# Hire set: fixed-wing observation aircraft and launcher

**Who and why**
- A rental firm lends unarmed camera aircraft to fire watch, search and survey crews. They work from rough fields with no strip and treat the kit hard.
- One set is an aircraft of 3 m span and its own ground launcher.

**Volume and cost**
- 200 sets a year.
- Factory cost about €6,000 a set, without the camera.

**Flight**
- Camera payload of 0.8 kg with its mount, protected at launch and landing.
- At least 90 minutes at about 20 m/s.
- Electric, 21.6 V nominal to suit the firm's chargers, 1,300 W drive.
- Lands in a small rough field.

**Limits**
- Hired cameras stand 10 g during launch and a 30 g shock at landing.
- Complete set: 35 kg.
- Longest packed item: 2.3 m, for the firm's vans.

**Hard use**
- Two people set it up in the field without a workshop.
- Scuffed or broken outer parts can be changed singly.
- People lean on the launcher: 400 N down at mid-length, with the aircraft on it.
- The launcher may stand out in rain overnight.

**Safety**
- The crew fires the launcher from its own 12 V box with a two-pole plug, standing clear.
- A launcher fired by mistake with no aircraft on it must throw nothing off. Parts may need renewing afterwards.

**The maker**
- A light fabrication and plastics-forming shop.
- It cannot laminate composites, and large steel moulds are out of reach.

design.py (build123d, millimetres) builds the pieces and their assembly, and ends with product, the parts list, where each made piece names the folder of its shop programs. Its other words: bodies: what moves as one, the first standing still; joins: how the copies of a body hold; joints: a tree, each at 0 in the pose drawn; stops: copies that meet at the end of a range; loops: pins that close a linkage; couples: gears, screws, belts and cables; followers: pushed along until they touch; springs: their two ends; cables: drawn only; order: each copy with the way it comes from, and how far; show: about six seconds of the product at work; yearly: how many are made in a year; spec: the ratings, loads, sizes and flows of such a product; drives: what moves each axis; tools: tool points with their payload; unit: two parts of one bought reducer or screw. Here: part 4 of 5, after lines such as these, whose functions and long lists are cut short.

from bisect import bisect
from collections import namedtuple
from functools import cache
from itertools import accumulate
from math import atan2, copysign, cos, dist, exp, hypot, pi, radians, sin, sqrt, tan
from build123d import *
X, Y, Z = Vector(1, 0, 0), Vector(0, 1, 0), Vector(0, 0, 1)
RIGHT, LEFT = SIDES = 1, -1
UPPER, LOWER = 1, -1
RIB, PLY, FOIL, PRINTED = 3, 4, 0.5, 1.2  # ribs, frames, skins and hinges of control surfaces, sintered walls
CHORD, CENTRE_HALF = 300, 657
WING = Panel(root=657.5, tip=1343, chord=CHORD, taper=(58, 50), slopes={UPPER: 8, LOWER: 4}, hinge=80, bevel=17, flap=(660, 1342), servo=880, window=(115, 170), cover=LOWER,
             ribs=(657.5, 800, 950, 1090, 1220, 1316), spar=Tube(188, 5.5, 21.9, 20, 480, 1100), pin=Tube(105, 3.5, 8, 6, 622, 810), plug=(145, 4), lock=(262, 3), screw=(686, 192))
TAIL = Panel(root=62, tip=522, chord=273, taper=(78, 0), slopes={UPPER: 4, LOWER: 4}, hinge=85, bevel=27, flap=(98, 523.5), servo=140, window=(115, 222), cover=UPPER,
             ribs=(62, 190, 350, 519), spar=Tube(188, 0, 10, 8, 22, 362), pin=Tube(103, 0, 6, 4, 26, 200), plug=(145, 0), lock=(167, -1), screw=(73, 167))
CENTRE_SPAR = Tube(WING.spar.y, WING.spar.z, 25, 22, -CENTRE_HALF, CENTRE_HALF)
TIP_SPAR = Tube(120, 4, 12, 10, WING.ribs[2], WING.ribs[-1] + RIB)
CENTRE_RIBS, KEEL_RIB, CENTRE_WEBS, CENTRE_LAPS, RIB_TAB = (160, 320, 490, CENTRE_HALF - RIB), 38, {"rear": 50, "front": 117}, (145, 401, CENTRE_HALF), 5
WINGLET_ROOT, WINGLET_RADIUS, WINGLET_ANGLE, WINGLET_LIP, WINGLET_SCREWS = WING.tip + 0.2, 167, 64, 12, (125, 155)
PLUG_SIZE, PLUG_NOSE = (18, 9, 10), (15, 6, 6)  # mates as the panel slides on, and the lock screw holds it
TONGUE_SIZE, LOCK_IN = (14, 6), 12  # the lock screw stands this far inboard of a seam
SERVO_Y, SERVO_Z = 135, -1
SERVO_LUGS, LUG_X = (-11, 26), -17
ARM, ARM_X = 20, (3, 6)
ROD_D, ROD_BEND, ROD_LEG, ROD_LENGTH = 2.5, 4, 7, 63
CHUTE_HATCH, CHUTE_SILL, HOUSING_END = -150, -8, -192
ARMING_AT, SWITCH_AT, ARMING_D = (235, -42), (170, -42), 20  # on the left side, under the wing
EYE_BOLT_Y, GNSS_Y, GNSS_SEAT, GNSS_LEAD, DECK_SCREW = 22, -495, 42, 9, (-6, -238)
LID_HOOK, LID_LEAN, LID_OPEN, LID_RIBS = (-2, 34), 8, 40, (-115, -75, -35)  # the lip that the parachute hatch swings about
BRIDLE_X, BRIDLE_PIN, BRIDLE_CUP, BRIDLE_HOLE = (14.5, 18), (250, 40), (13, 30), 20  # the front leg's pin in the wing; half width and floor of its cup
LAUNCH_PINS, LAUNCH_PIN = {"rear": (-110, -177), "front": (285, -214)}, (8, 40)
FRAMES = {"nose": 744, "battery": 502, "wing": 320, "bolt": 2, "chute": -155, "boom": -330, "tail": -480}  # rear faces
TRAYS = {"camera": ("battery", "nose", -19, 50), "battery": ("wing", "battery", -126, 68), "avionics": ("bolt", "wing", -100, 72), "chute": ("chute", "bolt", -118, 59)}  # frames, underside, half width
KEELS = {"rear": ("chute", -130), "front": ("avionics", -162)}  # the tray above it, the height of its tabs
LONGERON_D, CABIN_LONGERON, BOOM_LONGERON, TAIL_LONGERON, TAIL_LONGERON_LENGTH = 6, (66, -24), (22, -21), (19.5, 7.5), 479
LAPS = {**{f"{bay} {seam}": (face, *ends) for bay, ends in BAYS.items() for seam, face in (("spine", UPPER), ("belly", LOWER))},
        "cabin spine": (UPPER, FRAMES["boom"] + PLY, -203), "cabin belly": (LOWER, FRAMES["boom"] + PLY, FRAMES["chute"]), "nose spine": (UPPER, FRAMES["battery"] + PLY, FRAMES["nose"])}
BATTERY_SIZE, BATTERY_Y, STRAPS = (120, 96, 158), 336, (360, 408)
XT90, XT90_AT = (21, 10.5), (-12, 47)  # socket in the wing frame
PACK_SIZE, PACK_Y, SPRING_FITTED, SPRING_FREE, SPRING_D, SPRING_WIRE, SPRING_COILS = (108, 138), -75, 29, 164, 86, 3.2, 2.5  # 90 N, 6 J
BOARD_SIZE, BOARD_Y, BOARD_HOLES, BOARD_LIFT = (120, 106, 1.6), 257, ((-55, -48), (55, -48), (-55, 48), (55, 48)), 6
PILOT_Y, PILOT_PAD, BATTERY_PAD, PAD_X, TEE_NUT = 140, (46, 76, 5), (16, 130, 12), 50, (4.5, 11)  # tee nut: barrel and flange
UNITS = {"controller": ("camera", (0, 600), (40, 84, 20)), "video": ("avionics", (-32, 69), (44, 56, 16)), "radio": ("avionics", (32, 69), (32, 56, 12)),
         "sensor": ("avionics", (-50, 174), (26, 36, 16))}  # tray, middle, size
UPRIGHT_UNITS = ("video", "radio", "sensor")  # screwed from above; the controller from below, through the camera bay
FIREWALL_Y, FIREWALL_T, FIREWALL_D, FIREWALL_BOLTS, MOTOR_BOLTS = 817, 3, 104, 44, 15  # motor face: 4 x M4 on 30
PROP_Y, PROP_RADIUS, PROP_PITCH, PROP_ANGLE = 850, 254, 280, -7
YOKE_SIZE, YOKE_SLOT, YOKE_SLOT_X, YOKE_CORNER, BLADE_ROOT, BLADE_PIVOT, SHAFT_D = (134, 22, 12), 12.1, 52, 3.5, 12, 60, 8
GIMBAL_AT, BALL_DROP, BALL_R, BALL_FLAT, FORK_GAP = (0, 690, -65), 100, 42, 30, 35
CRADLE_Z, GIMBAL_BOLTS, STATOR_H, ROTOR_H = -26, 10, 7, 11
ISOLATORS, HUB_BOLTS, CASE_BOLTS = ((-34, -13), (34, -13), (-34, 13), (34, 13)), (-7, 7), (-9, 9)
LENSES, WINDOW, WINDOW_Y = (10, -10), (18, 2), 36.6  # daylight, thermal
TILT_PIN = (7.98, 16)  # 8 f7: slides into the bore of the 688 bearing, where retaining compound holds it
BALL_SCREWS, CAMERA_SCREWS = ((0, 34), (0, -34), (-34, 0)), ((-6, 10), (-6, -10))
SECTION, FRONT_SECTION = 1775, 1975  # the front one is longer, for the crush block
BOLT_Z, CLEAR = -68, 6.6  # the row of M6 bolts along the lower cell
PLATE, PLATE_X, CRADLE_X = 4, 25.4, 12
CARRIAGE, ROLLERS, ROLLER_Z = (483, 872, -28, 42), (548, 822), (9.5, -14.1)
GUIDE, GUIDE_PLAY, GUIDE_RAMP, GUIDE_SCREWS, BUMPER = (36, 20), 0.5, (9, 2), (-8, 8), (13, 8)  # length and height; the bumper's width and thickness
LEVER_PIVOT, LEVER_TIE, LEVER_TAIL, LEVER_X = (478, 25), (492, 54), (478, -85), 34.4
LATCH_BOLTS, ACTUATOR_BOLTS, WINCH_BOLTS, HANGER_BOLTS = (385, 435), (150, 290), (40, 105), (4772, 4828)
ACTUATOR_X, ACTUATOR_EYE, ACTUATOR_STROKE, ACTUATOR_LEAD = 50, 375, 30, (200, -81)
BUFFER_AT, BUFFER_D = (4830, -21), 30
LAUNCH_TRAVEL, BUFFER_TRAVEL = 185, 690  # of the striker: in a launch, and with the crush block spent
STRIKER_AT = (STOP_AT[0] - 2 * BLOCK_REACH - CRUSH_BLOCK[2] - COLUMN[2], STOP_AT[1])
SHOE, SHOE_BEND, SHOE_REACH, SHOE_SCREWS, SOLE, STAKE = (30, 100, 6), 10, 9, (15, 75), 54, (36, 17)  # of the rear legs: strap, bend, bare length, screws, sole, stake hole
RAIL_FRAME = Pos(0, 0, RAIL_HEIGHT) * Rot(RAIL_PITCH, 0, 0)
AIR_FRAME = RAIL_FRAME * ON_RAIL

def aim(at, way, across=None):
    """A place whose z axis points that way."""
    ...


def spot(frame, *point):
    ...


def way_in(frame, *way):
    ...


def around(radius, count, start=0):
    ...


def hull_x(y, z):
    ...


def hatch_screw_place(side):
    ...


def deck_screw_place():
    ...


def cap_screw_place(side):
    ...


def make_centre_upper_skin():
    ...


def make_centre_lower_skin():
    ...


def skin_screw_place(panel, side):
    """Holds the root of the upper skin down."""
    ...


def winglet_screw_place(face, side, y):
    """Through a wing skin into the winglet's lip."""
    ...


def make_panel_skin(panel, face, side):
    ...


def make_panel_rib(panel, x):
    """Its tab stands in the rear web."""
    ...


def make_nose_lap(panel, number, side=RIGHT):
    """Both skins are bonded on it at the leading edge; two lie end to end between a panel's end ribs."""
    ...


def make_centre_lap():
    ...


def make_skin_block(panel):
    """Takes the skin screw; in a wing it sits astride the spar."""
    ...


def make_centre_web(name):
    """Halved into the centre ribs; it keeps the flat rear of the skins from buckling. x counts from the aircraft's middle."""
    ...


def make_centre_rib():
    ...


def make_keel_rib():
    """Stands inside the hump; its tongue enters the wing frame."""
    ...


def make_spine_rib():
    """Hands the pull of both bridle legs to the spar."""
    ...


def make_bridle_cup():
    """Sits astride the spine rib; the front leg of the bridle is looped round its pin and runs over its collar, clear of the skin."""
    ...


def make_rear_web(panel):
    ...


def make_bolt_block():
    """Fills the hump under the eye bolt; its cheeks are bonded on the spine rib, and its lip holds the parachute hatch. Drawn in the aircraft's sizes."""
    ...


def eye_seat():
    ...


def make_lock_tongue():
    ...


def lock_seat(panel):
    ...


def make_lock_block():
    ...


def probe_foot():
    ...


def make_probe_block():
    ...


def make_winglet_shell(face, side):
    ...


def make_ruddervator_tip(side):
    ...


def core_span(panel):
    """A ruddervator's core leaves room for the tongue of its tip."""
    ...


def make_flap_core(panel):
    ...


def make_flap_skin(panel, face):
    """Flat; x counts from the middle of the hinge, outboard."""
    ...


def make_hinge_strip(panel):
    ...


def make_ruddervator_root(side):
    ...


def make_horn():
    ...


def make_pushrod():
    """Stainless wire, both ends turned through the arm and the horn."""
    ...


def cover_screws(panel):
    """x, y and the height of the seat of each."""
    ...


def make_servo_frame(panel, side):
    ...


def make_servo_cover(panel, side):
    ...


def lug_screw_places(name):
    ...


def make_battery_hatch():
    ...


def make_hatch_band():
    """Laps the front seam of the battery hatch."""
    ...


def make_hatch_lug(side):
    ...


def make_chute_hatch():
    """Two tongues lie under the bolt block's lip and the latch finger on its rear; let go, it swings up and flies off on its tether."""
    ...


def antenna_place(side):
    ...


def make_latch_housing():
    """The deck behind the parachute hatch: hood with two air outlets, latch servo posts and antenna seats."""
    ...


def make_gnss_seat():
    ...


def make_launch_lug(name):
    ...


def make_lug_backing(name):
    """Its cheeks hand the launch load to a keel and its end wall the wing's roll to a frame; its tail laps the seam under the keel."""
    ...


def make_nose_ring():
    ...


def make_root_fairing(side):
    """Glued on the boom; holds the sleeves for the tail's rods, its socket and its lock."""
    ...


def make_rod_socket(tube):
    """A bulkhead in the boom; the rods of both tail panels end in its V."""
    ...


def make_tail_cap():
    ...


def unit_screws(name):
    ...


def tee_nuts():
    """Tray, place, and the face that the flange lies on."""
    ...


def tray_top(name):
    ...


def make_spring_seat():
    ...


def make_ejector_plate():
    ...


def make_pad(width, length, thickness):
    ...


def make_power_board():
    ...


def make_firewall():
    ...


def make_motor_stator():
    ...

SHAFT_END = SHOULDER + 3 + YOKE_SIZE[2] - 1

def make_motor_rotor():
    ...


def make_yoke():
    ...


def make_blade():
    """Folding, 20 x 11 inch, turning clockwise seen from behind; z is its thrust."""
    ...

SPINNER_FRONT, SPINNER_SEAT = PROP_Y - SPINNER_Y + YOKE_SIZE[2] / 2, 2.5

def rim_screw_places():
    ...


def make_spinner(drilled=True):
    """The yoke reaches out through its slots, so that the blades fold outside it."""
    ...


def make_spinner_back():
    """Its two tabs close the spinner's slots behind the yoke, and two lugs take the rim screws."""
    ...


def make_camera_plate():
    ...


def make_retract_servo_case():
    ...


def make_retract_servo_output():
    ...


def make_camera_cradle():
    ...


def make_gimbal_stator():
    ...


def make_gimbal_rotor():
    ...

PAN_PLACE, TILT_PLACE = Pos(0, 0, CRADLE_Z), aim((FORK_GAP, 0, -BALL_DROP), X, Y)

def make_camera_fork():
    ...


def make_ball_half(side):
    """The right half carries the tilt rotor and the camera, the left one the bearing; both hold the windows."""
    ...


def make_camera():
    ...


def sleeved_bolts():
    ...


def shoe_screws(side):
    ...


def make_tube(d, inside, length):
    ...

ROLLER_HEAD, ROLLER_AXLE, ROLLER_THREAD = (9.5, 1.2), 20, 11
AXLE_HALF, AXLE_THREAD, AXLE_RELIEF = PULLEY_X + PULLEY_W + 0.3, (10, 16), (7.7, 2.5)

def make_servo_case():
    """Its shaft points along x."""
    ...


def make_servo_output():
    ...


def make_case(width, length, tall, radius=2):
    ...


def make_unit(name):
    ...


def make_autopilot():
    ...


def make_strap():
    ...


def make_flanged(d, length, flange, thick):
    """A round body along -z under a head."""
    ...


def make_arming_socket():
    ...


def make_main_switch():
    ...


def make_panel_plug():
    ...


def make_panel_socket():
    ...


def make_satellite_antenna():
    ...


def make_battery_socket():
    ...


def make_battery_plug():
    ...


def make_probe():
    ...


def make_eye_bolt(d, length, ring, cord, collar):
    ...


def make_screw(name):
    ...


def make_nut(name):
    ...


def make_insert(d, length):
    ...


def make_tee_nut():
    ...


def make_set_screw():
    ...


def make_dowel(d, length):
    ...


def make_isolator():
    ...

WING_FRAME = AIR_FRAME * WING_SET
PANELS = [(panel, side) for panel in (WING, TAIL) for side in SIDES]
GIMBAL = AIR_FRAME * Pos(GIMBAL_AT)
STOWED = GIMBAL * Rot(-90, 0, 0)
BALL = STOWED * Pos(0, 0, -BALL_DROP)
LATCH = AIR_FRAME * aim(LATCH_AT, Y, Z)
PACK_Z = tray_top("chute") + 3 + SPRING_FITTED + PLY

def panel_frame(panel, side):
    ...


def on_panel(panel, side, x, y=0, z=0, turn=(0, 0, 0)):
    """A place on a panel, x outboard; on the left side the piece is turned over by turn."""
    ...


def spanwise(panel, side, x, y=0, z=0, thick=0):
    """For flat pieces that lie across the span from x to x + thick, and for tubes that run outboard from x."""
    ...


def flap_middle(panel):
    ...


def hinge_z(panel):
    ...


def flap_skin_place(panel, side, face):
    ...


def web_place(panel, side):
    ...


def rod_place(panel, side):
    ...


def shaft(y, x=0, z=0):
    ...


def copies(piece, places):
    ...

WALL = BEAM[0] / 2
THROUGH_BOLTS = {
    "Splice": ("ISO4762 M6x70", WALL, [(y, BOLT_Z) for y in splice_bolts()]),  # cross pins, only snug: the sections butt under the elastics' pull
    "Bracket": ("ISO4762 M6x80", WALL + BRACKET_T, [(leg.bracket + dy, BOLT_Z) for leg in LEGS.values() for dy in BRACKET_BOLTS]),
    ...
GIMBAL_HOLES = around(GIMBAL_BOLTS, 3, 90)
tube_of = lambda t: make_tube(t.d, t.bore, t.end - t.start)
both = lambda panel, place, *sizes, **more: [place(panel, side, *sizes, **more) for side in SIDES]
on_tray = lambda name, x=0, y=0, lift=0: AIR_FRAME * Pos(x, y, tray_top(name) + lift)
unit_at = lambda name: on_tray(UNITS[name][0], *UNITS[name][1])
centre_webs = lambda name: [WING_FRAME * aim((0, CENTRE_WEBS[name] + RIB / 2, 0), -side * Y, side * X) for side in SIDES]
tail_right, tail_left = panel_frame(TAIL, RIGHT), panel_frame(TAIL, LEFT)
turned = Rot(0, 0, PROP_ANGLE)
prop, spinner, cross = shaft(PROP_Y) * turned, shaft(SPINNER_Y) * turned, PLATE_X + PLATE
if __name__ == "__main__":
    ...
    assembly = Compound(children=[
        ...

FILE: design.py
        AIR_FRAME * make_nose_ring(),  # Nose ring-1
        *copies(make_insert(4, 8), [shaft(FIREWALL_Y, *p) for p in around(FIREWALL_BOLTS, 4, 45)]),  # Nose insert
        AIR_FRAME * make_rod_socket(TAIL.spar),  # Spar socket-1
        AIR_FRAME * make_rod_socket(TAIL.pin),  # Pin socket-1
        tail_right * make_root_fairing(RIGHT),  # Right root fairing-1
        tail_left * make_root_fairing(LEFT),  # Left root fairing-1
        AIR_FRAME * make_tail_cap(),  # Tail cap-1
        *copies(make_screw("TAPPING 2.2x9.5"), [AIR_FRAME * cap_screw_place(side) for side in SIDES]),  # Cap screw
        AIR_FRAME * deck_screw_place() * make_screw("TAPPING 2.2x6.5"),  # Deck screw-1
        AIR_FRAME * make_launch_lug("rear"),  # Rear launch lug-1
        AIR_FRAME * make_launch_lug("front"),  # Front launch lug-1
        AIR_FRAME * make_lug_backing("rear"),  # Rear lug backing-1
        AIR_FRAME * make_lug_backing("front"),  # Front lug backing-1
        *copies(make_screw("TAPPING 3.5x16"), [AIR_FRAME * aim(at, -Z) for name in LAUNCH_PINS for at in lug_screw_places(name)]),  # Lug screw
        *copies(make_dowel(*LAUNCH_PIN), [AIR_FRAME * aim((-LAUNCH_PIN[1] / 2, *p), X) for p in LAUNCH_PINS.values()]),  # Launch pin
        AIR_FRAME * make_battery_hatch(),  # Battery hatch-1
        AIR_FRAME * make_hatch_band(),  # Hatch band-1
        AIR_FRAME * make_hatch_lug(RIGHT),  # Right hatch lug-1
        AIR_FRAME * make_hatch_lug(LEFT),  # Left hatch lug-1
        *copies(make_insert(3, 5), [AIR_FRAME * hatch_screw_place(side) * Pos(0, 0, -1.5) for side in SIDES]),  # Hatch insert
        *copies(make_screw("ISO7380 M3x6"), [AIR_FRAME * hatch_screw_place(side) for side in SIDES]),  # Hatch screw
        AIR_FRAME * make_gnss_seat(),  # Satellite antenna seat-1
        AIR_FRAME * Pos(0, GNSS_Y, GNSS_SEAT) * make_satellite_antenna(),  # Satellite antenna-1
        # parachute
        on_tray("chute", 0, PACK_Y) * make_spring_seat(),  # Spring seat-1
        AIR_FRAME * aim((0, PACK_Y, PACK_Z - PLY), -Z) * make_spring_seat(),  # Spring seat-2
        on_tray("chute", 0, PACK_Y, 1.5) * make_tube(SPRING_D, SPRING_D - 2 * SPRING_WIRE, SPRING_FITTED),  # Ejector spring-1
        AIR_FRAME * Pos(0, PACK_Y, PACK_Z - PLY) * make_ejector_plate(),  # Ejector plate-1
        AIR_FRAME * Pos(0, PACK_Y, PACK_Z) * make_case(*PACK_SIZE, CHUTE_SILL - PACK_Z, 14),  # Parachute-1
        AIR_FRAME * make_chute_hatch(),  # Chute hatch-1
        AIR_FRAME * make_latch_housing(),  # Latch housing-1
        *copies(make_flanged(6, 13, 12, 100), [AIR_FRAME * antenna_place(side) for side in SIDES]),  # Rod antenna
        *copies(make_nut("ISO4035 M6x0.75"), [AIR_FRAME * antenna_place(side) * aim((0, 0, -8.5), -Z) for side in SIDES]),  # Antenna nut
        # propeller drive
        shaft(FIREWALL_Y) * make_firewall(),  # Firewall-1
        *copies(make_screw("ISO7380 M4x10"), [shaft(FIREWALL_Y + FIREWALL_T, *p) for p in around(FIREWALL_BOLTS, 4, 45)]),  # Firewall screw
        *copies(make_screw("ISO7380 M4x10"), [shaft(FIREWALL_Y + FIREWALL_T, *p) for p in around(MOTOR_BOLTS, 4, 45)]),  # Motor screw
        shaft(FIREWALL_Y) * make_motor_stator(),  # Motor stator-1
        shaft(FIREWALL_Y) * turned * make_motor_rotor(),  # Motor rotor-1
        spinner * make_spinner_back(),  # Spinner back-1
        prop * make_yoke(),  # Yoke-1
        prop * aim((0, SHAFT_D / 2 - 0.5 + 8, 0), Y) * make_set_screw(),  # Yoke set screw-1
        *copies(make_blade(), [prop * Rot(0, 0, turn) for turn in (0, 180)]),  # Blade
        *copies(make_screw("ISO4762 M4x30"), [prop * aim((side * BLADE_PIVOT, side * YOKE_SIZE[1] / 2, 0), side * Y) for side in SIDES]),  # Blade bolt
        *copies(make_nut("ISO10511 M4"), [prop * aim((side * BLADE_PIVOT, -side * YOKE_SIZE[1] / 2, 0), -side * Y) for side in SIDES]),  # Blade nut
        spinner * make_spinner(),  # Spinner-1
        spinner * Pos(0, 0, SPINNER_FRONT + SPINNER_SEAT) * make_screw("ISO4762 M4x12"),  # Spinner screw-1
        *copies(make_screw("TAPPING 2.2x6.5"), [spinner * place for place in rim_screw_places()]),  # Rim screw
        # electrics
        on_tray("battery", 0, BATTERY_Y + BATTERY_SIZE[1] / 2) * make_case(*BATTERY_SIZE, 5),  # Battery-1
        *copies(make_pad(*BATTERY_PAD), [AIR_FRAME * aim((side * PAD_X, BATTERY_Y, tray_top("battery") + BATTERY_SIZE[2] / 2), -Y, X) for side in SIDES]),  # Battery pad
        AIR_FRAME * aim((XT90_AT[0], FRAMES["wing"], XT90_AT[1]), Y, X) * make_battery_socket(),  # Battery socket-1
        AIR_FRAME * aim((XT90_AT[0], FRAMES["wing"] + 15, XT90_AT[1]), Y, X) * make_battery_plug(),  # Battery plug-1
        *copies(make_strap(), [on_tray("battery", 0, y, (BATTERY_SIZE[2] - PLY) / 2) for y in STRAPS]),  # Battery strap
        AIR_FRAME * aim((-hull_x(*ARMING_AT) - 0.1, *ARMING_AT), -X) * make_arming_socket(),  # Arming socket-1
        AIR_FRAME * aim((-hull_x(*ARMING_AT) - 2.1, *ARMING_AT), -X) * make_flanged(14, 11, 20, 10),  # Arming plug-1
        AIR_FRAME * aim((-hull_x(*SWITCH_AT) - 0.1, *SWITCH_AT), -X, Z) * make_main_switch(),  # Main switch-1
        unit_at("controller") * make_unit("controller"),  # Motor controller-1
        unit_at("video") * make_unit("video"),  # Video transmitter-1
        unit_at("radio") * make_unit("radio"),  # Telemetry radio-1
        unit_at("sensor") * make_unit("sensor"),  # Current sensor-1
        *copies(make_tee_nut(), [on_tray(name, *p, -PLY / 2) * aim((0, 0, face * PLY / 2), -face * Z) for name, p, face in tee_nuts()]),  # Tee nut
        *copies(make_screw("ISO7380 M3x8"), [on_tray(UNITS[name][0], *p, 2) for name in UPRIGHT_UNITS for p in unit_screws(name)]),  # Unit screw
        *copies(make_screw("ISO7380 M3x8"), [on_tray("camera", *p) * aim((0, 0, -PLY), -Z) for p in unit_screws("controller")]),  # Controller screw
        on_tray("avionics", 0, PILOT_Y) * make_pad(*PILOT_PAD),  # Autopilot pad-1
        on_tray("avionics", 0, PILOT_Y, PILOT_PAD[2]) * make_autopilot(),  # Autopilot-1
        on_tray("avionics", 0, BOARD_Y, BOARD_LIFT) * make_power_board(),  # Power board-1
        *copies(make_tube(6, 3.2, BOARD_LIFT), [on_tray("avionics", x, BOARD_Y + y) for x, y in BOARD_HOLES]),  # Board spacer
        *copies(make_screw("ISO4762 M3x14"), [on_tray("avionics", x, BOARD_Y + y, BOARD_LIFT + BOARD_SIZE[2]) for x, y in BOARD_HOLES]),  # Board screw
        # camera
        *copies(make_isolator(), [GIMBAL * Pos(x, y, 36) for x, y in ISOLATORS]),  # Isolator
        GIMBAL * Pos(0, 0, 34) * make_camera_plate(),  # Camera plate-1
        *copies(make_screw("ISO7380 M3x6"), [GIMBAL * aim((x, y, 34), -Z) for x, y in ISOLATORS]),  # Plate screw
        GIMBAL * make_retract_servo_case(),  # Retract servo case-1
        STOWED * make_retract_servo_output(),  # Retract servo output-1
        *copies(make_screw("ISO7380 M3x6"), [GIMBAL * Pos(x, 0, 36) for x in CASE_BOLTS]),  # Case screw
        STOWED * make_camera_cradle(),  # Camera cradle-1
        *copies(make_screw("ISO7380 M3x8"), [STOWED * aim((side * 25.2, y, 0), side * X) for side in SIDES for y in HUB_BOLTS]),  # Hub screw
        *copies(make_gimbal_stator(), [STOWED * PAN_PLACE, STOWED * TILT_PLACE]),  # Gimbal stator
        *copies(make_gimbal_rotor(), [STOWED * PAN_PLACE, STOWED * TILT_PLACE]),  # Gimbal rotor
        *copies(make_screw("ISO7380 M3x8"), [STOWED * motor * Pos(x, y, 4) for motor in (PAN_PLACE, TILT_PLACE) for x, y in GIMBAL_HOLES]),  # Stator screw
        *copies(make_screw("ISO7380 M3x8"), [STOWED * motor * aim((x, y, -STATOR_H - ROTOR_H - wall), -Z) for motor, wall in ((PAN_PLACE, 4), (TILT_PLACE, 3)) for x, y in GIMBAL_HOLES]),  # Rotor screw
        STOWED * make_camera_fork(),  # Camera fork-1
        BALL * make_ball_half(RIGHT),  # Right ball half-1
        BALL * make_ball_half(LEFT),  # Left ball half-1
        *copies(make_screw("TAPPING 2.9x9.5"), [BALL * aim((-2.5, y, z), -X) for y, z in BALL_SCREWS]),  # Ball screw
        BALL * make_camera(),  # Camera-1
        *copies(make_screw("ISO7380 M3x8"), [BALL * aim((x, -21, z), -Y) for x, z in CAMERA_SCREWS]),  # Camera screw
        BALL * aim((0, WINDOW_Y, LENSES[0]), Y) * make_tube(WINDOW[0], 0, WINDOW[1]),  # Camera window-1
        BALL * aim((0, WINDOW_Y, LENSES[1]), Y) * make_tube(WINDOW[0], 0, WINDOW[1]),  # Thermal window-1
        BALL * aim((-BALL_FLAT, 0, 0), X) * make_tube(16, 10.8, 5),  # Tilt bearing outer ring-1
        BALL * aim((-BALL_FLAT, 0, 0), X) * make_tube(10.6, 8, 5),  # Tilt bearing inner ring-1
        BALL * aim((-FORK_GAP - 5, 0, 0), X) * make_dowel(*TILT_PIN),  # Tilt pin-1
        # centre section
        WING_FRAME * make_centre_upper_skin(),  # Centre upper skin-1
        WING_FRAME * make_centre_lower_skin(),  # Centre lower skin-1
        *copies(make_keel_rib(), both(WING, spanwise, KEEL_RIB, thick=PLY)),  # Keel rib
        *copies(make_centre_rib(), [spanwise(WING, side, x, thick=RIB) for side in SIDES for x in CENTRE_RIBS]),  # Centre rib
        spanwise(WING, RIGHT, CENTRE_SPAR.start, CENTRE_SPAR.y, CENTRE_SPAR.z) * tube_of(CENTRE_SPAR),  # Centre spar-1
        AIR_FRAME * make_bolt_block(),  # Bolt block-1
        WING_FRAME * aim((0, 0, 0), X, Y) * make_spine_rib(),  # Spine rib-1
        WING_FRAME * make_bridle_cup(),  # Bridle cup-1
        WING_FRAME * aim((-15, *BRIDLE_PIN), X) * make_dowel(6, 30),  # Bridle pin-1
        *copies(make_centre_web("rear"), centre_webs("rear")),  # Rear centre web
        *copies(make_centre_web("front"), centre_webs("front")),  # Front centre web
        *copies(make_centre_lap(), [on_panel(WING, side, (a + b) / 2) for side in SIDES for a, b in zip(CENTRE_LAPS, CENTRE_LAPS[1:])]),  # Centre lap
        *copies(make_lock_block(), both(WING, on_panel, CENTRE_HALF - LOCK_IN)),  # Lock block
        AIR_FRAME * Pos(0, EYE_BOLT_Y, eye_seat()) * Rot(0, 0, 90) * make_eye_bolt(8, 65, 24, 6, 17),  # Wing bolt-1
        # outer wing panels
        WING_FRAME * make_panel_skin(WING, UPPER, RIGHT),  # Right wing upper skin-1
        WING_FRAME * make_panel_skin(WING, UPPER, LEFT),  # Left wing upper skin-1
        WING_FRAME * make_panel_skin(WING, LOWER, RIGHT),  # Right wing lower skin-1
        WING_FRAME * make_panel_skin(WING, LOWER, LEFT),  # Left wing lower skin-1
        *copies(make_panel_rib(WING, WING.ribs[0]), both(WING, spanwise, WING.ribs[0], thick=RIB)),  # Wing rib A
        *copies(make_panel_rib(WING, WING.ribs[1]), both(WING, spanwise, WING.ribs[1], thick=RIB)),  # Wing rib B
        *copies(make_panel_rib(WING, WING.ribs[2]), both(WING, spanwise, WING.ribs[2], thick=RIB)),  # Wing rib C
        *copies(make_panel_rib(WING, WING.ribs[3]), both(WING, spanwise, WING.ribs[3], thick=RIB)),  # Wing rib D
        *copies(make_panel_rib(WING, WING.ribs[4]), both(WING, spanwise, WING.ribs[4], thick=RIB)),  # Wing rib E
        *copies(make_panel_rib(WING, WING.ribs[5]), both(WING, spanwise, WING.ribs[5], thick=RIB)),  # Wing rib F
        WING_FRAME * make_nose_lap(WING, 0, RIGHT),  # Right wing inner lap-1
        WING_FRAME * make_nose_lap(WING, 0, LEFT),  # Left wing inner lap-1
        WING_FRAME * make_nose_lap(WING, 1, RIGHT),  # Right wing outer lap-1
        WING_FRAME * make_nose_lap(WING, 1, LEFT),  # Left wing outer lap-1
        *copies(make_skin_block(WING), both(WING, on_panel, WING.screw[0])),  # Wing skin block
        *copies(make_rear_web(WING), both(WING, web_place)),  # Wing web
        *copies(tube_of(WING.spar), both(WING, spanwise, WING.spar.start, *WING.spar[:2])),  # Wing spar
        *copies(tube_of(WING.pin), both(WING, spanwise, WING.pin.start, *WING.pin[:2])),  # Wing pin
        *copies(tube_of(TIP_SPAR), both(WING, spanwise, TIP_SPAR.start, *TIP_SPAR[:2])),  # Tip spar
        on_panel(WING, RIGHT, WINGLET_ROOT) * make_winglet_shell(UPPER, RIGHT),  # Right winglet upper shell-1
        on_panel(WING, LEFT, WINGLET_ROOT) * make_winglet_shell(UPPER, LEFT),  # Left winglet upper shell-1
        on_panel(WING, RIGHT, WINGLET_ROOT) * make_winglet_shell(LOWER, RIGHT),  # Right winglet lower shell-1
        on_panel(WING, LEFT, WINGLET_ROOT) * make_winglet_shell(LOWER, LEFT),  # Left winglet lower shell-1
        *copies(make_screw("TAPPING 2.2x6.5"), [WING_FRAME * winglet_screw_place(face, side, y) for side in SIDES for face in (UPPER, LOWER) for y in WINGLET_SCREWS]),  # Winglet screw
        WING_FRAME * make_servo_frame(WING, RIGHT),  # Right wing servo frame-1
        WING_FRAME * make_servo_frame(WING, LEFT),  # Left wing servo frame-1
        WING_FRAME * make_servo_cover(WING, RIGHT),  # Right wing servo cover-1
        WING_FRAME * make_servo_cover(WING, LEFT),  # Left wing servo cover-1
        *copies(make_flap_core(WING), both(WING, on_panel, sum(core_span(WING)) / 2)),  # Aileron core
        *copies(make_flap_skin(WING, UPPER), both(WING, flap_skin_place, UPPER)),  # Aileron upper skin
        *copies(make_flap_skin(WING, LOWER), both(WING, flap_skin_place, LOWER)),  # Aileron lower skin
        *copies(make_hinge_strip(WING), [p * Rot(WING.slopes[UPPER], 0, 0) for p in both(WING, on_panel, flap_middle(WING), WING.hinge, hinge_z(WING))]),  # Aileron hinge
        WING_FRAME * make_probe_block(),  # Probe block-1
        WING_FRAME * Pos(probe_foot()) * make_probe(),  # Airspeed probe-1
        # tail panels
        tail_right * make_panel_skin(TAIL, UPPER, RIGHT),  # Right tail upper skin-1
        tail_left * make_panel_skin(TAIL, UPPER, LEFT),  # Left tail upper skin-1
        tail_right * make_panel_skin(TAIL, LOWER, RIGHT),  # Right tail lower skin-1
        tail_left * make_panel_skin(TAIL, LOWER, LEFT),  # Left tail lower skin-1
        *copies(make_panel_rib(TAIL, TAIL.ribs[0]), both(TAIL, spanwise, TAIL.ribs[0], thick=RIB)),  # Tail rib A
        *copies(make_panel_rib(TAIL, TAIL.ribs[1]), both(TAIL, spanwise, TAIL.ribs[1], thick=RIB)),  # Tail rib B
        *copies(make_panel_rib(TAIL, TAIL.ribs[2]), both(TAIL, spanwise, TAIL.ribs[2], thick=RIB)),  # Tail rib C
        *copies(make_panel_rib(TAIL, TAIL.ribs[3]), both(TAIL, spanwise, TAIL.ribs[3], thick=RIB)),  # Tail rib D
        *copies(make_nose_lap(TAIL, 0), both(TAIL, on_panel, 0, turn=(0, 180, 0))),  # Tail inner lap
        *copies(make_nose_lap(TAIL, 1), both(TAIL, on_panel, 0, turn=(0, 180, 0))),  # Tail outer lap
        *copies(make_skin_block(TAIL), both(TAIL, on_panel, TAIL.screw[0])),  # Tail skin block
        *copies(make_rear_web(TAIL), both(TAIL, web_place)),  # Tail web
        *copies(tube_of(TAIL.spar), both(TAIL, spanwise, TAIL.spar.start, *TAIL.spar[:2])),  # Tail spar
        *copies(tube_of(TAIL.pin), both(TAIL, spanwise, TAIL.pin.start, *TAIL.pin[:2])),  # Tail pin
        tail_right * make_servo_frame(TAIL, RIGHT),  # Right tail servo frame-1
        tail_left * make_servo_frame(TAIL, LEFT),  # Left tail servo frame-1
        tail_right * make_servo_cover(TAIL, RIGHT),  # Right tail servo cover-1
        tail_left * make_servo_cover(TAIL, LEFT),  # Left tail servo cover-1
        *copies(make_flap_core(TAIL), both(TAIL, on_panel, sum(core_span(TAIL)) / 2)),  # Ruddervator core
        *copies(make_flap_skin(TAIL, UPPER), both(TAIL, flap_skin_place, UPPER)),  # Ruddervator upper skin
        *copies(make_flap_skin(TAIL, LOWER), both(TAIL, flap_skin_place, LOWER)),  # Ruddervator lower skin
        *copies(make_hinge_strip(TAIL), [p * Rot(TAIL.slopes[UPPER], 0, 0) for p in both(TAIL, on_panel, flap_middle(TAIL), TAIL.hinge, hinge_z(TAIL))]),  # Ruddervator hinge
        tail_right * make_ruddervator_tip(RIGHT),  # Right ruddervator tip-1
        tail_left * make_ruddervator_tip(LEFT),  # Left ruddervator tip-1
        tail_right * make_ruddervator_root(RIGHT),  # Right ruddervator root-1
        tail_left * make_ruddervator_root(LEFT),  # Left ruddervator root-1
        # what all four panels have: right and left wing, right and left tail; the fifth servo works the parachute latch
        *copies(make_lock_tongue(), [on_panel(p, s, p.root - 0.5, *p.lock, turn=(0, 0, 180)) for p, s in PANELS]),  # Lock tongue
        *copies(make_insert(3, 5), [on_panel(p, s, p.root - 0.5 - LOCK_IN, p.lock[0], p.lock[1] + TONGUE_SIZE[1] / 2) for p, s in PANELS]),  # Lock insert
        *copies(make_screw("ISO4762 M3x10"), [on_panel(p, s, p.root - 0.5 - LOCK_IN, p.lock[0], lock_seat(p)) for p, s in PANELS]),  # Lock screw
        *copies(make_screw("TAPPING 2.9x6.5"), [panel_frame(p, s) * skin_screw_place(p, s) for p, s in PANELS]),  # Skin screw
        *copies(make_panel_plug(), [spanwise(p, s, p.root - 0.5, *p.plug) for p, s in PANELS]),  # Panel plug
        *copies(make_panel_socket(), [spanwise(p, s, p.root - 0.5 - PLUG_SIZE[2], *p.plug) for p, s in PANELS]),  # Panel socket
        *copies(make_servo_case(), [*(on_panel(p, s, p.servo, SERVO_Y, SERVO_Z, (0, 180, 0)) for p, s in PANELS), LATCH]),  # Servo case
        *copies(make_servo_output(), [*(on_panel(p, s, p.servo, SERVO_Y, SERVO_Z, (0, 0, 180)) for p, s in PANELS), LATCH * Rot(180, 0, 0)]),  # Servo output
        *copies(make_screw("TAPPING 2.2x6.5"), [*(on_panel(p, s, p.servo + LUG_X, SERVO_Y + y, SERVO_Z + p.cover) * aim((0, 0, 0), p.cover * Z) for p, s in PANELS for y in SERVO_LUGS), *(LATCH * Pos(LUG_X, y, 1) for y in SERVO_LUGS)]),  # Servo screw
        *copies(make_screw("TAPPING 2.2x6.5"), [on_panel(p, s, *at) * aim((0, 0, 0), p.cover * Z) for p, s in PANELS for at in cover_screws(p)]),  # Cover screw
        *copies(make_horn(), [on_panel(p, s, p.servo + sum(ARM_X) / 2) for p, s in PANELS]),  # Horn
        *copies(make_pushrod(), [rod_place(p, s) for p, s in PANELS]),  # Pushrod
        *copies(make_tube(6, ROD_D - 0.08, 1), [rod_place(p, s) * aim((x, ARM_X[0] - ARM_X[1] - 0.6, 0), -Y) for p, s in PANELS for x in (0, ROD_LENGTH)]),  # Rod retainer
    ])

# ================================================================ the product

CAMO, SKY, PALE, OLIVE = "#667a7c paint", "#a4c0e6 paint", "#92a9b2 paint", "#55634f paint"
BLACK, NYLON, ALUMINIUM = "black plastic", "#d8d8d4 plastic", "aluminium"
HANDS = {RIGHT: "Right", LEFT: "Left"}


def made(material, finish, *names, **more):
    return {name: {"folder": name.lower().replace(" ", "_"), "material": material, "finish": finish, **more} for name in names}


def pair(*names):
    return [f"{hand} {name}" for name in names for hand in HANDS.values()]


def bought(what, *names, **more):
    return {name: {"bought": what, **more} for name in names}


def thread(d, start, end, male=False, pitch=None):
    return {"male": male, "d": d, "pitch": pitch or {3: 0.5, 4: 0.7, 6: 1, 8: 1.25, 10: 1.5}[d], "from": start, "to": end}


def carbon(name, d, inside, length, fit=""):
    return bought(f"carbon fibre tube {d:g} x {inside} x {length:g}{fit}", name, finish="#1c1c1e plastic", material="carbon fibre", grams=round(pi / 4 * (d * d - inside * inside) * length * 0.00155))


SERVO, GIMBAL_MOTOR = "slim digital servo 30 x 10 x 35, 7.4 V 1.0 N m, steel gears", "brushless gimbal motor 35 x 18, 12 V 0.15 N m, with encoder, driver and slip ring"
MOTOR, RETRACT = "brushless outrunner motor 50 x 55, 290 rpm/V, 22 V 1300 W", "double-shaft servo 46 x 24 x 32, 12 V 3.5 N m, with self-locking steel worm gear"
WINCH, ACTUATOR = "hand winch 350 kg with load brake and 4:1 spur gearbox", "linear actuator 12 V 24 W, 300 N, 30 mm stroke, with limit switches"

SCREWS = {"ISO4762 M8x55": ["Leg bolt"], "ISO4762 M8x85": ["Buffer bolt"], "DIN6799 8": ["Stop clip"], "ISO4762 M4x10": ["Lever pin"], "ISO4762 M4x20": ["Link pin"], "ISO4762 M10x100": ["Striker bolt"], "ISO7380 M6x8": ["Shoe screw"], "ISO4762 M6x70": ["Actuator bolt"], "ISO4762 M4x30": ["Blade bolt"], "ISO4762 M4x12": ["Spinner screw"],
          "ISO4762 M3x10": ["Lock screw"], "ISO7380 M4x10": ["Firewall screw", "Motor screw"], "ISO7380 M3x6": ["Hatch screw", "Plate screw", "Case screw"],
          "ISO7380 M3x8": ["Controller screw", "Hub screw", "Stator screw", "Rotor screw", "Camera screw", "Unit screw"], "ISO4762 M3x14": ["Board screw"], "ISO4026 M4x8": ["Yoke set screw"],
          "TAPPING 2.2x6.5": ["Servo screw", "Cover screw", "Rim screw", "Deck screw", "Winglet screw"], "TAPPING 2.2x9.5": ["Cap screw"], "TAPPING 2.9x6.5": ["Skin screw"], "TAPPING 2.9x9.5": ["Ball screw"], "TAPPING 3.5x13": ["Guide screw"], "TAPPING 3.5x16": ["Lug screw"],
          "ISO10511 M4": ["Blade nut"], "ISO10511 M8": ["Leg nut", "Buffer nut"], "DIN315 M6": ["Wing nut"], "ISO10511 M6": ["Roller nut", *(f"{name} nut" for name in THROUGH_BOLTS)], "ISO10511 M10": ["Axle nut", "Striker nut"], "ISO4035 M6x0.75": ["Antenna nut"],
          "ISO7089 M6": ["Catch washer", "Roller washer"], "ISO7089 M4": ["Pin washer"], "INSERT M3x5": ["Hatch insert", "Lock insert"], "INSERT M4x8": ["Nose insert"], "ISO4032 M8": ["Beam nut"],
          "ISO2338 8x40": ["Launch pin"], "ISO2338 6x30": ["Bridle pin"], "BEARING 626": ["Roller"], "BEARING 688": ["Tilt bearing outer ring", "Tilt bearing inner ring"]}
SEAM_LAPS = [f"{name.capitalize()} lap" for name in LAPS]

pieces = {
    **made("ASA", "#96adc4 paint", *pair("fuselage half")),
    **made("ASA", CAMO, "Battery hatch", "Centre upper skin", *pair("wing upper skin")),
    **made("ASA", SKY, "Centre lower skin", "Hatch band", *pair("wing lower skin", "winglet upper shell", "winglet lower shell"), "Aileron upper skin", "Aileron lower skin"),
    **made("ASA", PALE, *pair("tail upper skin", "tail lower skin"), "Ruddervator upper skin", "Ruddervator lower skin"),
    **made("foam", "#c9cfd4 plastic", "Aileron core", "Ruddervator core"),
    **made("foam", "#303030 plastic", "Battery pad", "Autopilot pad", "Belly pad"),
    **made("fabric", "#3a4038 plastic", "Aileron hinge", "Ruddervator hinge", flexible=True),  # aramid cloth
    **made("plywood", "plywood", *(f"{name.title()} frame" for name in FRAMES), *(f"{name.title()} tray" for name in TRAYS), "Rear keel", "Front keel", "Keel rib", "Centre rib", "Wing web", "Tail web", "Ejector plate",
           "Battery keel", "Chute wall", "Spine rib", "Rear centre web", "Front centre web", *(f"Wing rib {k}" for k in "ABCDEF"), *(f"Tail rib {k}" for k in "ABCD")),
    **made("PA12", SKY, *pair("wing servo cover"), "Rear launch lug", "Front launch lug"),
    **made("PA12", PALE, *pair("ruddervator tip", "ruddervator root", "root fairing"), "Tail cap", "Chute hatch"),
    **made("PA12", "#c4d6ee paint", "Latch housing"),
    **made("ASA", "white plastic", "Spinner"), **made("PA12", "white paint", "Spinner back"),
    **made("PA12", BLACK, *pair("tail servo cover", "ball half"), "Satellite antenna seat", "Camera cradle", "Camera fork", "Horn", "End plug", "Buffer pusher", "Buffer stop", "Rear guide", "Front guide"),
    **made("PA12", NYLON, *pair("wing servo frame", "tail servo frame", "hatch lug"), "Bolt beam", "Bolt block", "Nose ring", "Spar socket", "Pin socket", "Rear lug backing", "Front lug backing", "Spring seat", "Lock block", "Lock tongue", "Probe block",
           *SEAM_LAPS, "Belly doubler", "Centre lap", *pair("wing inner lap", "wing outer lap"), "Tail inner lap", "Tail outer lap", "Wing skin block", "Tail skin block", "Bridle cup"),
    **made("aluminium 6061-T6", ALUMINIUM, "Firewall", "Camera plate"),
    **made("aluminium 7075-T6", "black anodised aluminium", "Yoke", threads=[thread(4, (0, SHAFT_D / 2, 0), (0, YOKE_SIZE[1] / 2, 0))]),
    **made("stainless steel 304", "stainless steel", "Pushrod", "Ejector spring", "Pawl spring"),
    **made("wear steel 450 HB", "zinc steel", "Pawl"),
    **made("FR4", "green", "Power board"),
    **made("aluminium 6063-T6", OLIVE, "Rear rail", "Middle rail", "Front rail"),
    **made("aluminium 6063-T6", "#3f4f52 paint", "Rear leg", "Front leg"),
    **made("aluminium 6063-T6", ALUMINIUM, "Splice", "Pulley spacer", "Anchor sleeve"),
    **made("aluminium 6061-T6", OLIVE, "Carriage plate", "Latch bracket", "Pulley hanger"),
    **made("aluminium 6061-T6", "#4c4a3c paint", "Cradle frame"),
    **made("structural steel S355", "#3f4f52 paint", *pair("rear leg bracket", "front leg bracket")),
    **{k: v for side in SIDES for k, v in made("structural steel S355", "#3f4f52 paint", f"{HANDS[side]} shoe", threads=[thread(6, (x, y, z), (x, y - SHOE[2], z)) for x, y, z in shoe_screws(side)]).items()},
    **made("structural steel S355", OLIVE, "Release lever", threads=[thread(4, (*LEVER_TAIL, 0), (*LEVER_TAIL, PLATE))]),
    **made("structural steel S355", OLIVE, "Release link", threads=[thread(4, (ACTUATOR_EYE, LEVER_TAIL[1], 0), (ACTUATOR_EYE, LEVER_TAIL[1], PLATE))]),
    **made("stainless steel 304", "stainless steel", "Cradle spacer", "Carriage spacer", "Pivot spacer", "Lever spacer", "Leg sleeve", "Actuator sleeve", "Rail sleeve", "Link bush", "Rod bush", "Pawl spacer"),
    **made("stainless steel 303", "stainless steel", "Roller axle", threads=[thread(6, (0, 0, ROLLER_AXLE - ROLLER_THREAD), (0, 0, ROLLER_AXLE), True)]),
    **made("stainless steel 303", "stainless steel", "Cross axle", threads=[thread(10, (0, 0, end * (AXLE_HALF + AXLE_RELIEF[1])), (0, 0, end * (AXLE_HALF + AXLE_THREAD[1])), True) for end in SIDES]),
    **made("acetal (POM)", "#4d5a48 plastic", "Pulley"),
    **made("aluminium 6063-T6", ALUMINIUM, "Buffer spacer"),
    **made("stainless steel 303", "stainless steel", "Rebound pin"),
    **{name: {"bought": size} for size, names in SCREWS.items() for name in names},
    **{f"{name} bolt": {"bought": size} for name, (size, *_) in THROUGH_BOLTS.items()},
    **carbon("Centre spar", CENTRE_SPAR.d, CENTRE_SPAR.bore, 2 * CENTRE_HALF, ", wound on a mandrel, bore +0.05/0"),
    **carbon("Wing spar", WING.spar.d, WING.spar.bore, WING.spar.end - WING.spar.start, ", ground outside to 0/-0.05"),
    **{k: v for name, t in (("Tip spar", TIP_SPAR), ("Wing pin", WING.pin), ("Tail spar", TAIL.spar), ("Tail pin", TAIL.pin)) for k, v in carbon(name, t.d, t.bore, t.end - t.start).items()},
    **carbon("Cabin longeron", LONGERON_D, 4, FRAMES["battery"] + PLY - FRAMES["chute"]),
    **carbon("Boom longeron", LONGERON_D, 4, FRAMES["chute"] + PLY - FRAMES["tail"]),
    **carbon("Tail longeron", LONGERON_D, 4, TAIL_LONGERON_LENGTH),
    **bought(SERVO, "Servo case", finish="#8a2430 paint", grams=30), **bought(SERVO, "Servo output", finish=BLACK, grams=3),
    **bought(MOTOR, "Motor stator", finish=BLACK, grams=230, threads=[thread(4, (*p, 0), (*p, -9)) for p in around(MOTOR_BOLTS, 4, 45)]),
    **bought(MOTOR, "Motor rotor", finish="blackened steel", grams=150, threads=[thread(4, (0, 0, SHAFT_END), (0, 0, SHAFT_END - 12))]),
    **bought(RETRACT, "Retract servo case", finish=BLACK, grams=58, threads=[thread(3, (x, 0, 34), (x, 0, 28)) for x in CASE_BOLTS]),
    **bought(RETRACT, "Retract servo output", finish=ALUMINIUM, grams=10, threads=[thread(3, (side * 21.2, y, 0), (side * 16.2, y, 0)) for side in SIDES for y in HUB_BOLTS]),
    **bought(GIMBAL_MOTOR, "Gimbal stator", finish=BLACK, grams=32, threads=[thread(3, (*p, 0), (*p, -5.5)) for p in GIMBAL_HOLES]),
    **bought(GIMBAL_MOTOR, "Gimbal rotor", finish="blackened steel", grams=24, threads=[thread(3, (*p, -STATOR_H - ROTOR_H), (*p, 5.5 - STATOR_H - ROTOR_H)) for p in GIMBAL_HOLES]),
    **bought(WINCH, "Winch frame", finish=OLIVE, grams=950), **bought(WINCH, "Winch drum", finish="brass", grams=900), **bought(WINCH, "Winch crank", finish="#5d6058 paint", grams=450),
    **bought(ACTUATOR, "Actuator body", finish="#66766c paint", grams=780, threads=[thread(6, (WALL, y, BOLT_Z), (WALL + 12, y, BOLT_Z)) for y in ACTUATOR_BOLTS]),
    **bought(ACTUATOR, "Actuator rod", finish=ALUMINIUM, grams=70),
    **bought("folding carbon propeller blade 20 x 11 inch, 12 mm root", "Blade", finish="#1e2028 plastic", material="carbon fibre", grams=30),
    **bought("lithium-ion battery pack 6S8P 21700, 21.6 V 35 Ah, with protection, fuse, thermistor and XT90 lead", "Battery", finish="#2858a8 plastic", grams=3500),
    **bought("XT90 socket 90 A", "Battery socket", finish="yellow plastic", grams=7), **bought("XT90 plug 90 A", "Battery plug", finish="yellow plastic", grams=8),
    **bought("hook-and-loop strap 20 mm", "Battery strap", finish=BLACK, material="fabric", grams=8, flexible=True),
    **bought("self-adhesive hook-and-loop sheet 76 x 223, 2.5 thick when closed", "Pad sheet", finish=BLACK, material="fabric", grams=13),
    **bought("webbing strap 25 mm x 3 m with cam buckle", "Front strap", finish="#c87820 plastic", material="fabric", grams=150, flexible=True),
    **bought("anti-spark arming switch socket 90 A", "Arming socket", finish="yellow plastic", grams=16), **bought("arming loop plug 90 A", "Arming plug", finish="red plastic", grams=10),
    **bought("round two-pole rocker switch 20 mm, 32 V 10 A, with thermal breaker", "Main switch", finish=BLACK, grams=12),
    **bought("brushless motor controller 6S 80 A with brake", "Motor controller", finish=ALUMINIUM, grams=105, threads=[thread(3, (0, end * (UNITS["controller"][2][1] / 2 + 4), 0), (0, end * (UNITS["controller"][2][1] / 2 + 4), 4.5)) for end in SIDES]),
    **bought("video encoder and transmitter 12 V 8 W", "Video transmitter", finish=ALUMINIUM, grams=65),
    **bought("telemetry radio 5 V 2 W", "Telemetry radio", finish=BLACK, grams=25),
    **bought("current sensor 100 A", "Current sensor", finish=BLACK, grams=32),
    **bought("flight controller module 5 V 2.5 W with gyros, accelerometers and barometer", "Autopilot", finish=BLACK, grams=40),
    **bought("satellite receiver with helix antenna and compass, 5 V 0.3 W", "Satellite antenna", finish="#222c3c plastic", grams=42),
    **bought("rod antenna 100 mm with bulkhead socket", "Rod antenna", finish=BLACK, grams=16, threads=[thread(6, (0, 0, 0), (0, 0, -13), True, 0.75)]),
    **bought("pitot-static probe with digital airspeed sensor, 5 V", "Airspeed probe", finish="white paint", grams=14),
    **bought("daylight and thermal camera module 12 V 3 W", "Camera", finish=BLACK, grams=95, threads=[thread(3, (x, -18, z), (x, -12, z)) for x, z in CAMERA_SCREWS]),
    **bought("ground stainless steel pin 8 f7 x 16", "Tilt pin", finish="stainless steel", grams=6.2),
    **bought("optical window 18 x 2", "Camera window", finish="clear", material="glass", grams=1.3),
    **bought("germanium window 18 x 2, coated for 8 to 14 um", "Thermal window", finish="#3a3542 plastic", grams=2.7),
    **bought("rubber isolator 10 x 10, M3 stud and M3 socket", "Isolator", finish="black rubber", grams=2, threads=[thread(3, (0, 0, 0), (0, 0, 4.7)), thread(3, (0, 0, 10), (0, 0, 16), True)]),
    **bought("parachute 7 m2 in its bag, with pilot chute and bridle", "Parachute", finish="#d86a20 plastic", grams=420),
    **bought("eight-pole blind-mate plug 5 A, without latch", "Panel plug", finish="green plastic", grams=2), **bought("eight-pole blind-mate socket 5 A, without latch", "Panel socket", finish="green plastic", grams=2),
    **bought("two-pole power socket 12 V 15 A", "Release socket", finish="red plastic", grams=12),
    **bought("push-on retaining washer 2.5", "Rod retainer", finish="blackened steel", grams=0.1),
    **bought("pronged tee nut M3", "Tee nut", finish="zinc steel", grams=1, threads=[thread(3, (0, 0, PLY - 0.2), (0, 0, -1))]),
    **bought("nylon spacer 6 x 3.2 x 6", "Board spacer", finish=NYLON, material="PA6", grams=0.2),
    **bought("collar eye bolt M8 x 65, class 8.8", "Wing bolt", finish="white paint", grams=45, threads=[thread(8, (0, 0, -40), (0, 0, -65), True)]),
    **bought("rubber sleeve 30 x 12 x 65", "Buffer", finish="black rubber", material="rubber", grams=45),
    **bought("polyurethane rubber sleeve 30 x 10 x 25", "Striker sleeve", finish="black rubber", material="rubber", grams=19),
    **bought("solid polyether polyurethane buffer spring 28 x 21 x 1060, 90 Shore A, 780 J in 265 mm", "Buffer column", finish="#d8c070 rubber", material="rubber", grams=682),
    **bought("solid polyether polyurethane bumper 28 x 21 x 80, 90 Shore A, 59 J in 20 mm", "Rebound pad", finish="#d8c070 rubber", material="rubber", grams=52),
    **bought("honeycomb energy absorber 33 x 25 x 520, 5052 core of 192 kg/m3, pre-crushed, with face sheets, 7.1 kN, 2570 J in 362 mm", "Crush block", finish=ALUMINIUM, material="aluminium 5052-H32", grams=88),
    **bought("stainless steel clevis pin 10 x 35, grooved for a DIN 6799 clip", "Stop pin", finish="stainless steel", grams=24),
    **bought("large washer ISO 7093 M10, 30 x 2.5", "Axle washer", "Striker washer", finish="zinc steel", grams=12), **bought("large washer ISO 7093 M8, 24 x 2", "Leg washer", "Buffer washer", finish="zinc steel", grams=6),
    **bought("ball-lock pin 6 x 10", "Safety pin", finish="stainless steel", grams=14),
    **bought("ribbed ball foot insert for square tube 35 x 1.5", "Foot", finish="#3f4f52 plastic", material="PA6", grams=28)}


def some(name, *numbers):
    return [f"{name}-{k}" for k in numbers]


def all_of(name, count, first=1):
    return some(name, *range(first, first + count))


def one(*names):
    return [f"{name}-1" for name in names]


def join(how, copy, *others):
    return [[copy, other, how] for other in others]


def put(what, frame=None, way=None, travel=30):
    step = {"put": [what] if isinstance(what, str) else what}
    return {**step, "from": way_in(frame, *way), "travel": travel} if frame else step


def group(name, *steps):
    return {"group": name, "steps": list(steps)}


def joint(name, kind, on, moves, frame, at, axis, span=None, **more):
    return {"name": name, "type": kind, "on": on, "moves": moves, "at": spot(frame, *at), "axis": way_in(frame, *axis), **({"range": span} if span else {}), **more}


def drive(name, fixed, moving, rated, peak, speed, brake=False):
    return {"joint": name, "by": [fixed, moving], "rated": rated, "peak": peak, "speed": speed, "brake": brake}


A, L, HUB = AIR_FRAME, RAIL_FRAME, AIR_FRAME * Rot(0, PROP_ANGLE, 0)
HALVES = one(*pair("fuselage half"))
FRAME_COPIES = {name: f"{name.title()} frame-1" for name in FRAMES}
CENTRE_SKINS = one("Centre upper skin", "Centre lower skin")
RUN = STRIKER_AT[0] - BUFFER_D / 2 - CARRIAGE[1] - BUMPER[1]  # of the carriage, until it meets the striker
STROKE = RUN + BUFFER_TRAVEL
# Each elastic is 4.4 m long when free, so with the ropes paid out it hangs slack, the carriage rolls home and the actuator shuts the hooks on it.
# Winding the ropes right in, until their ends stand at the drum, stretches it to 9 m and so limits the pull; they are drawn part of the way in.
PULL = 1050
LID_WAY, LID_OFF = (0, -cos(radians(LID_OPEN)), sin(radians(LID_OPEN))), 160

bodies = {
    "launcher": [],
    "crank": one("Winch crank"), "drum": one("Winch drum"), "right pulley": ["Pulley-1"], "left pulley": ["Pulley-2"],
    "release lever": [*all_of("Release lever", 2), *one("Lever spacer", "Lever bolt", "Lever nut", "Lever pin", "Link bush", "Pin washer")],
    "release link": [*one("Release link", "Link pin", "Rod bush"), "Pin washer-2"], "actuator rod": one("Actuator rod"), "safety pin": one("Safety pin"),
    "striker": [*one("Buffer pusher", "Striker bolt", "Striker nut"), *all_of("Striker sleeve", 2), *all_of("Striker washer", 2)],
    "carriage": [*all_of("Carriage plate", 2), *all_of("Cradle frame", 2), *all_of("Cradle spacer", 6), *all_of("Cradle bolt", 4), *all_of("Cradle nut", 4), *all_of("Carriage spacer", 6), *one("Catch bolt", "Catch nut", "Carriage bolt", "Carriage nut", "Pawl spring"),
                 "Cross axle-2", *some("Axle washer", 3, 4), *some("Axle nut", 3, 4), *(c for name in ("Catch washer", "Anchor sleeve", "Rear guide", "Front guide", "Pawl spacer") for c in all_of(name, 2)), *(c for name in ("Roller axle", "Roller", "Roller washer", "Roller nut", "Guide screw") for c in all_of(name, 8))],
    "pawl": one("Pawl"),
    "airframe": [*HALVES, *FRAME_COPIES.values(), *one(*(f"{name.title()} tray" for name in TRAYS)), *CENTRE_SKINS,
                 *one(*SEAM_LAPS, "Belly doubler", "Belly pad", "Pad sheet", "Deck screw", "Main switch", "Spine rib", "Bridle cup", "Bridle pin"),
                 *one("Bolt beam", "Beam nut", "Nose ring", "Spar socket", "Pin socket", *pair("root fairing"), "Tail cap", "Rear launch lug", "Front launch lug", "Rear lug backing", "Front lug backing", "Battery hatch", "Hatch band", *pair("hatch lug"),
                      "Satellite antenna seat", "Satellite antenna", "Spring seat", "Ejector spring", "Rear keel", "Front keel", "Latch housing", "Firewall", "Motor stator", "Battery", "Battery socket", "Battery plug", "Arming socket", "Arming plug",
                      "Motor controller", "Video transmitter", "Telemetry radio", "Current sensor", "Autopilot pad", "Autopilot", "Power board", "Camera plate", "Retract servo case", "Centre spar", "Bolt block", "Wing bolt", "Probe block", "Airspeed probe"),
                 *(c for name in ("Battery keel", "Chute wall", "Rear centre web", "Front centre web", "Cabin longeron", "Boom longeron", "Tail longeron") for c in all_of(name, 2)),
                 *(c for name in ("Cap screw", "Launch pin", "Hatch insert", "Hatch screw", "Rod antenna", "Antenna nut", "Battery strap", "Battery pad", "Controller screw", "Case screw", "Keel rib", "Lock block") for c in all_of(name, 2)),
                 *(c for name in ("Nose insert", "Firewall screw", "Motor screw", "Board spacer", "Board screw", "Isolator", "Plate screw", "Lock screw", "Panel socket", "Centre lap") for c in all_of(name, 4)),
                 *all_of("Lug screw", 8), *all_of("Unit screw", 6), *all_of("Tee nut", len(tee_nuts())), *all_of("Centre rib", 8), "Servo case-5", *some("Servo screw", 9, 10)],
    "propeller": [*one("Motor rotor", "Spinner back", "Yoke", "Yoke set screw", "Spinner", "Spinner screw"), *all_of("Rim screw", 2), *all_of("Blade bolt", 2), *all_of("Blade nut", 2)],
    "right blade": ["Blade-1"], "left blade": ["Blade-2"],
    "camera cradle": [*one("Retract servo output", "Camera cradle", "Gimbal stator"), *all_of("Hub screw", 4), *all_of("Stator screw", 3)],
    "camera fork": [*one("Gimbal rotor", "Camera fork", "Tilt pin", "Tilt bearing inner ring"), "Gimbal stator-2", *all_of("Rotor screw", 3), *all_of("Stator screw", 3, 4)],
    "camera ball": [*one(*pair("ball half"), "Camera", "Camera window", "Thermal window", "Tilt bearing outer ring"), "Gimbal rotor-2", *all_of("Rotor screw", 3, 4), *all_of("Ball screw", 3), *all_of("Camera screw", 2)],
    "latch finger": ["Servo output-5"], "chute hatch": one("Chute hatch"), "parachute": [*one("Parachute", "Ejector plate"), "Spring seat-2"]}

joins = [
    *(j for k in (1, 2) for j in join("press", f"Foot-{k}", f"Front leg-{k}")),  # the ribs that grip are not drawn
    *join("glue", "End plug-1", "Rear rail-1", "Release socket-1"), *join("snap", "Stop clip-1", "Stop pin-1"), *join("tie", "Front strap-1", "Front rail-1"),
    *join("glue", "Rebound pin-1", "Front rail-1", "Buffer stop-2"), *join("glue", "Rebound pad-1", "Buffer stop-2"),
    *([f"Rail sleeve-{k}", "Rear rail-1" if y < SECTION else "Front rail-1", "glue"] for k, y in enumerate(sleeved_bolts(), 1)),
    *join("glue", *HALVES), *(j for half in HALVES for j in join("glue", half, *FRAME_COPIES.values(), *one("Nose ring", "Spar socket", "Pin socket", "Rear launch lug", "Front launch lug", "Rear lug backing", "Front lug backing", "Latch housing", "Satellite antenna seat"))),
    *(j for half in HALVES for j in join("glue", half, *one(*SEAM_LAPS, "Belly doubler", "Pad sheet"))), *join("glue", "Pad sheet-1", "Belly pad-1"),  # the sheet's own two halves part by hand
    *(j for name, (rear, front, *_) in TRAYS.items() for j in join("glue", f"{name.title()} tray-1", FRAME_COPIES[rear], FRAME_COPIES[front])),
    *(j for k in (1, 2) for j in join("glue", f"Cabin longeron-{k}", *one("Battery frame", "Wing frame", "Bolt frame", "Chute frame", "Bolt beam")) + join("glue", f"Boom longeron-{k}", *one("Chute frame", "Boom frame", "Tail frame"))),
    *(j for name, (tray, _) in KEELS.items() for j in join("glue", *one(f"{name.title()} keel", f"{tray.title()} tray", f"{name.title()} lug backing"), *(FRAME_COPIES[end] for end in TRAYS[tray][:2]))),
    *(j for k in (1, 2) for j in join("glue", f"Battery keel-{k}", *one("Battery tray", "Wing frame", "Battery frame", "Belly doubler")) + join("glue", f"Chute wall-{k}", *one("Chute tray", "Chute frame", "Bolt frame"))),
    *(j for k in (1, 2) for j in join("glue", f"Tail longeron-{k}", *one("Boom frame", "Tail frame", "Spar socket", "Pin socket"))),
    *join("glue", "Rear lug backing-1", "Chute frame-1"), *join("glue", "Front lug backing-1", "Wing frame-1"),
    *join("glue", "Bolt beam-1", "Bolt frame-1", "Beam nut-1"), *join("glue", "Latch housing-1", "Chute frame-1"),
    *join("press", "Nose ring-1", *all_of("Nose insert", 4)),  # all brass inserts are knurled and melted in
    *join("glue", "Launch pin-1", "Rear launch lug-1"), *join("glue", "Launch pin-2", "Front launch lug-1"),
    *(j for k, (name, *_) in enumerate(tee_nuts(), 1) for j in join("press", f"Tee nut-{k}", f"{name.title()} tray-1")),  # their prongs are not drawn
    *join("glue", HALVES[0], "Right hatch lug-1"), *join("glue", HALVES[1], *one("Left hatch lug", "Arming socket", "Main switch")), *join("glue", "Battery socket-1", "Wing frame-1"),
    *join("press", "Arming plug-1", "Arming socket-1"), *join("press", "Battery plug-1", "Battery socket-1"),  # held by their sprung contacts and pulled by hand
    *join("press", "Hatch insert-1", "Right hatch lug-1"), *join("press", "Hatch insert-2", "Left hatch lug-1"), *join("glue", "Hatch band-1", "Battery hatch-1"),
    *join("glue", "Satellite antenna-1", "Satellite antenna seat-1"), *join("glue", "Spring seat-1", "Chute tray-1"), *join("glue", "Ejector plate-1", "Spring seat-2"), *join("rests", "Parachute-1", "Ejector plate-1"),
    *join("glue", "Wing frame-1", *all_of("Battery pad", 2)), *join("glue", "Autopilot pad-1", "Avionics tray-1", "Autopilot-1"), *(j for k in (1, 2) for j in join("tie", f"Battery strap-{k}", "Battery-1", "Battery tray-1")),
    *join("glue", "Tilt pin-1", "Camera fork-1", "Tilt bearing inner ring-1"), *join("glue", "Tilt bearing outer ring-1", "Left ball half-1"), *join("glue", "Right ball half-1", *one("Camera window", "Thermal window")),
    *join("glue", *CENTRE_SKINS), *(j for rib in ("Spine rib-1", *all_of("Keel rib", 2), *all_of("Centre rib", 8)) for j in join("glue", rib, *CENTRE_SKINS, "Centre spar-1")), *join("glue", "Bolt block-1", *CENTRE_SKINS, "Spine rib-1"),
    *join("glue", *one("Bridle cup", "Spine rib", "Bridle pin")), *(j for lap in all_of("Centre lap", 4) for j in join("glue", lap, *CENTRE_SKINS)),
    *(j for name in CENTRE_WEBS for k in (1, 2) for j in join("glue", f"{name.title()} centre web-{k}", *CENTRE_SKINS, *all_of("Centre rib", 4, 4 * k - 3))),
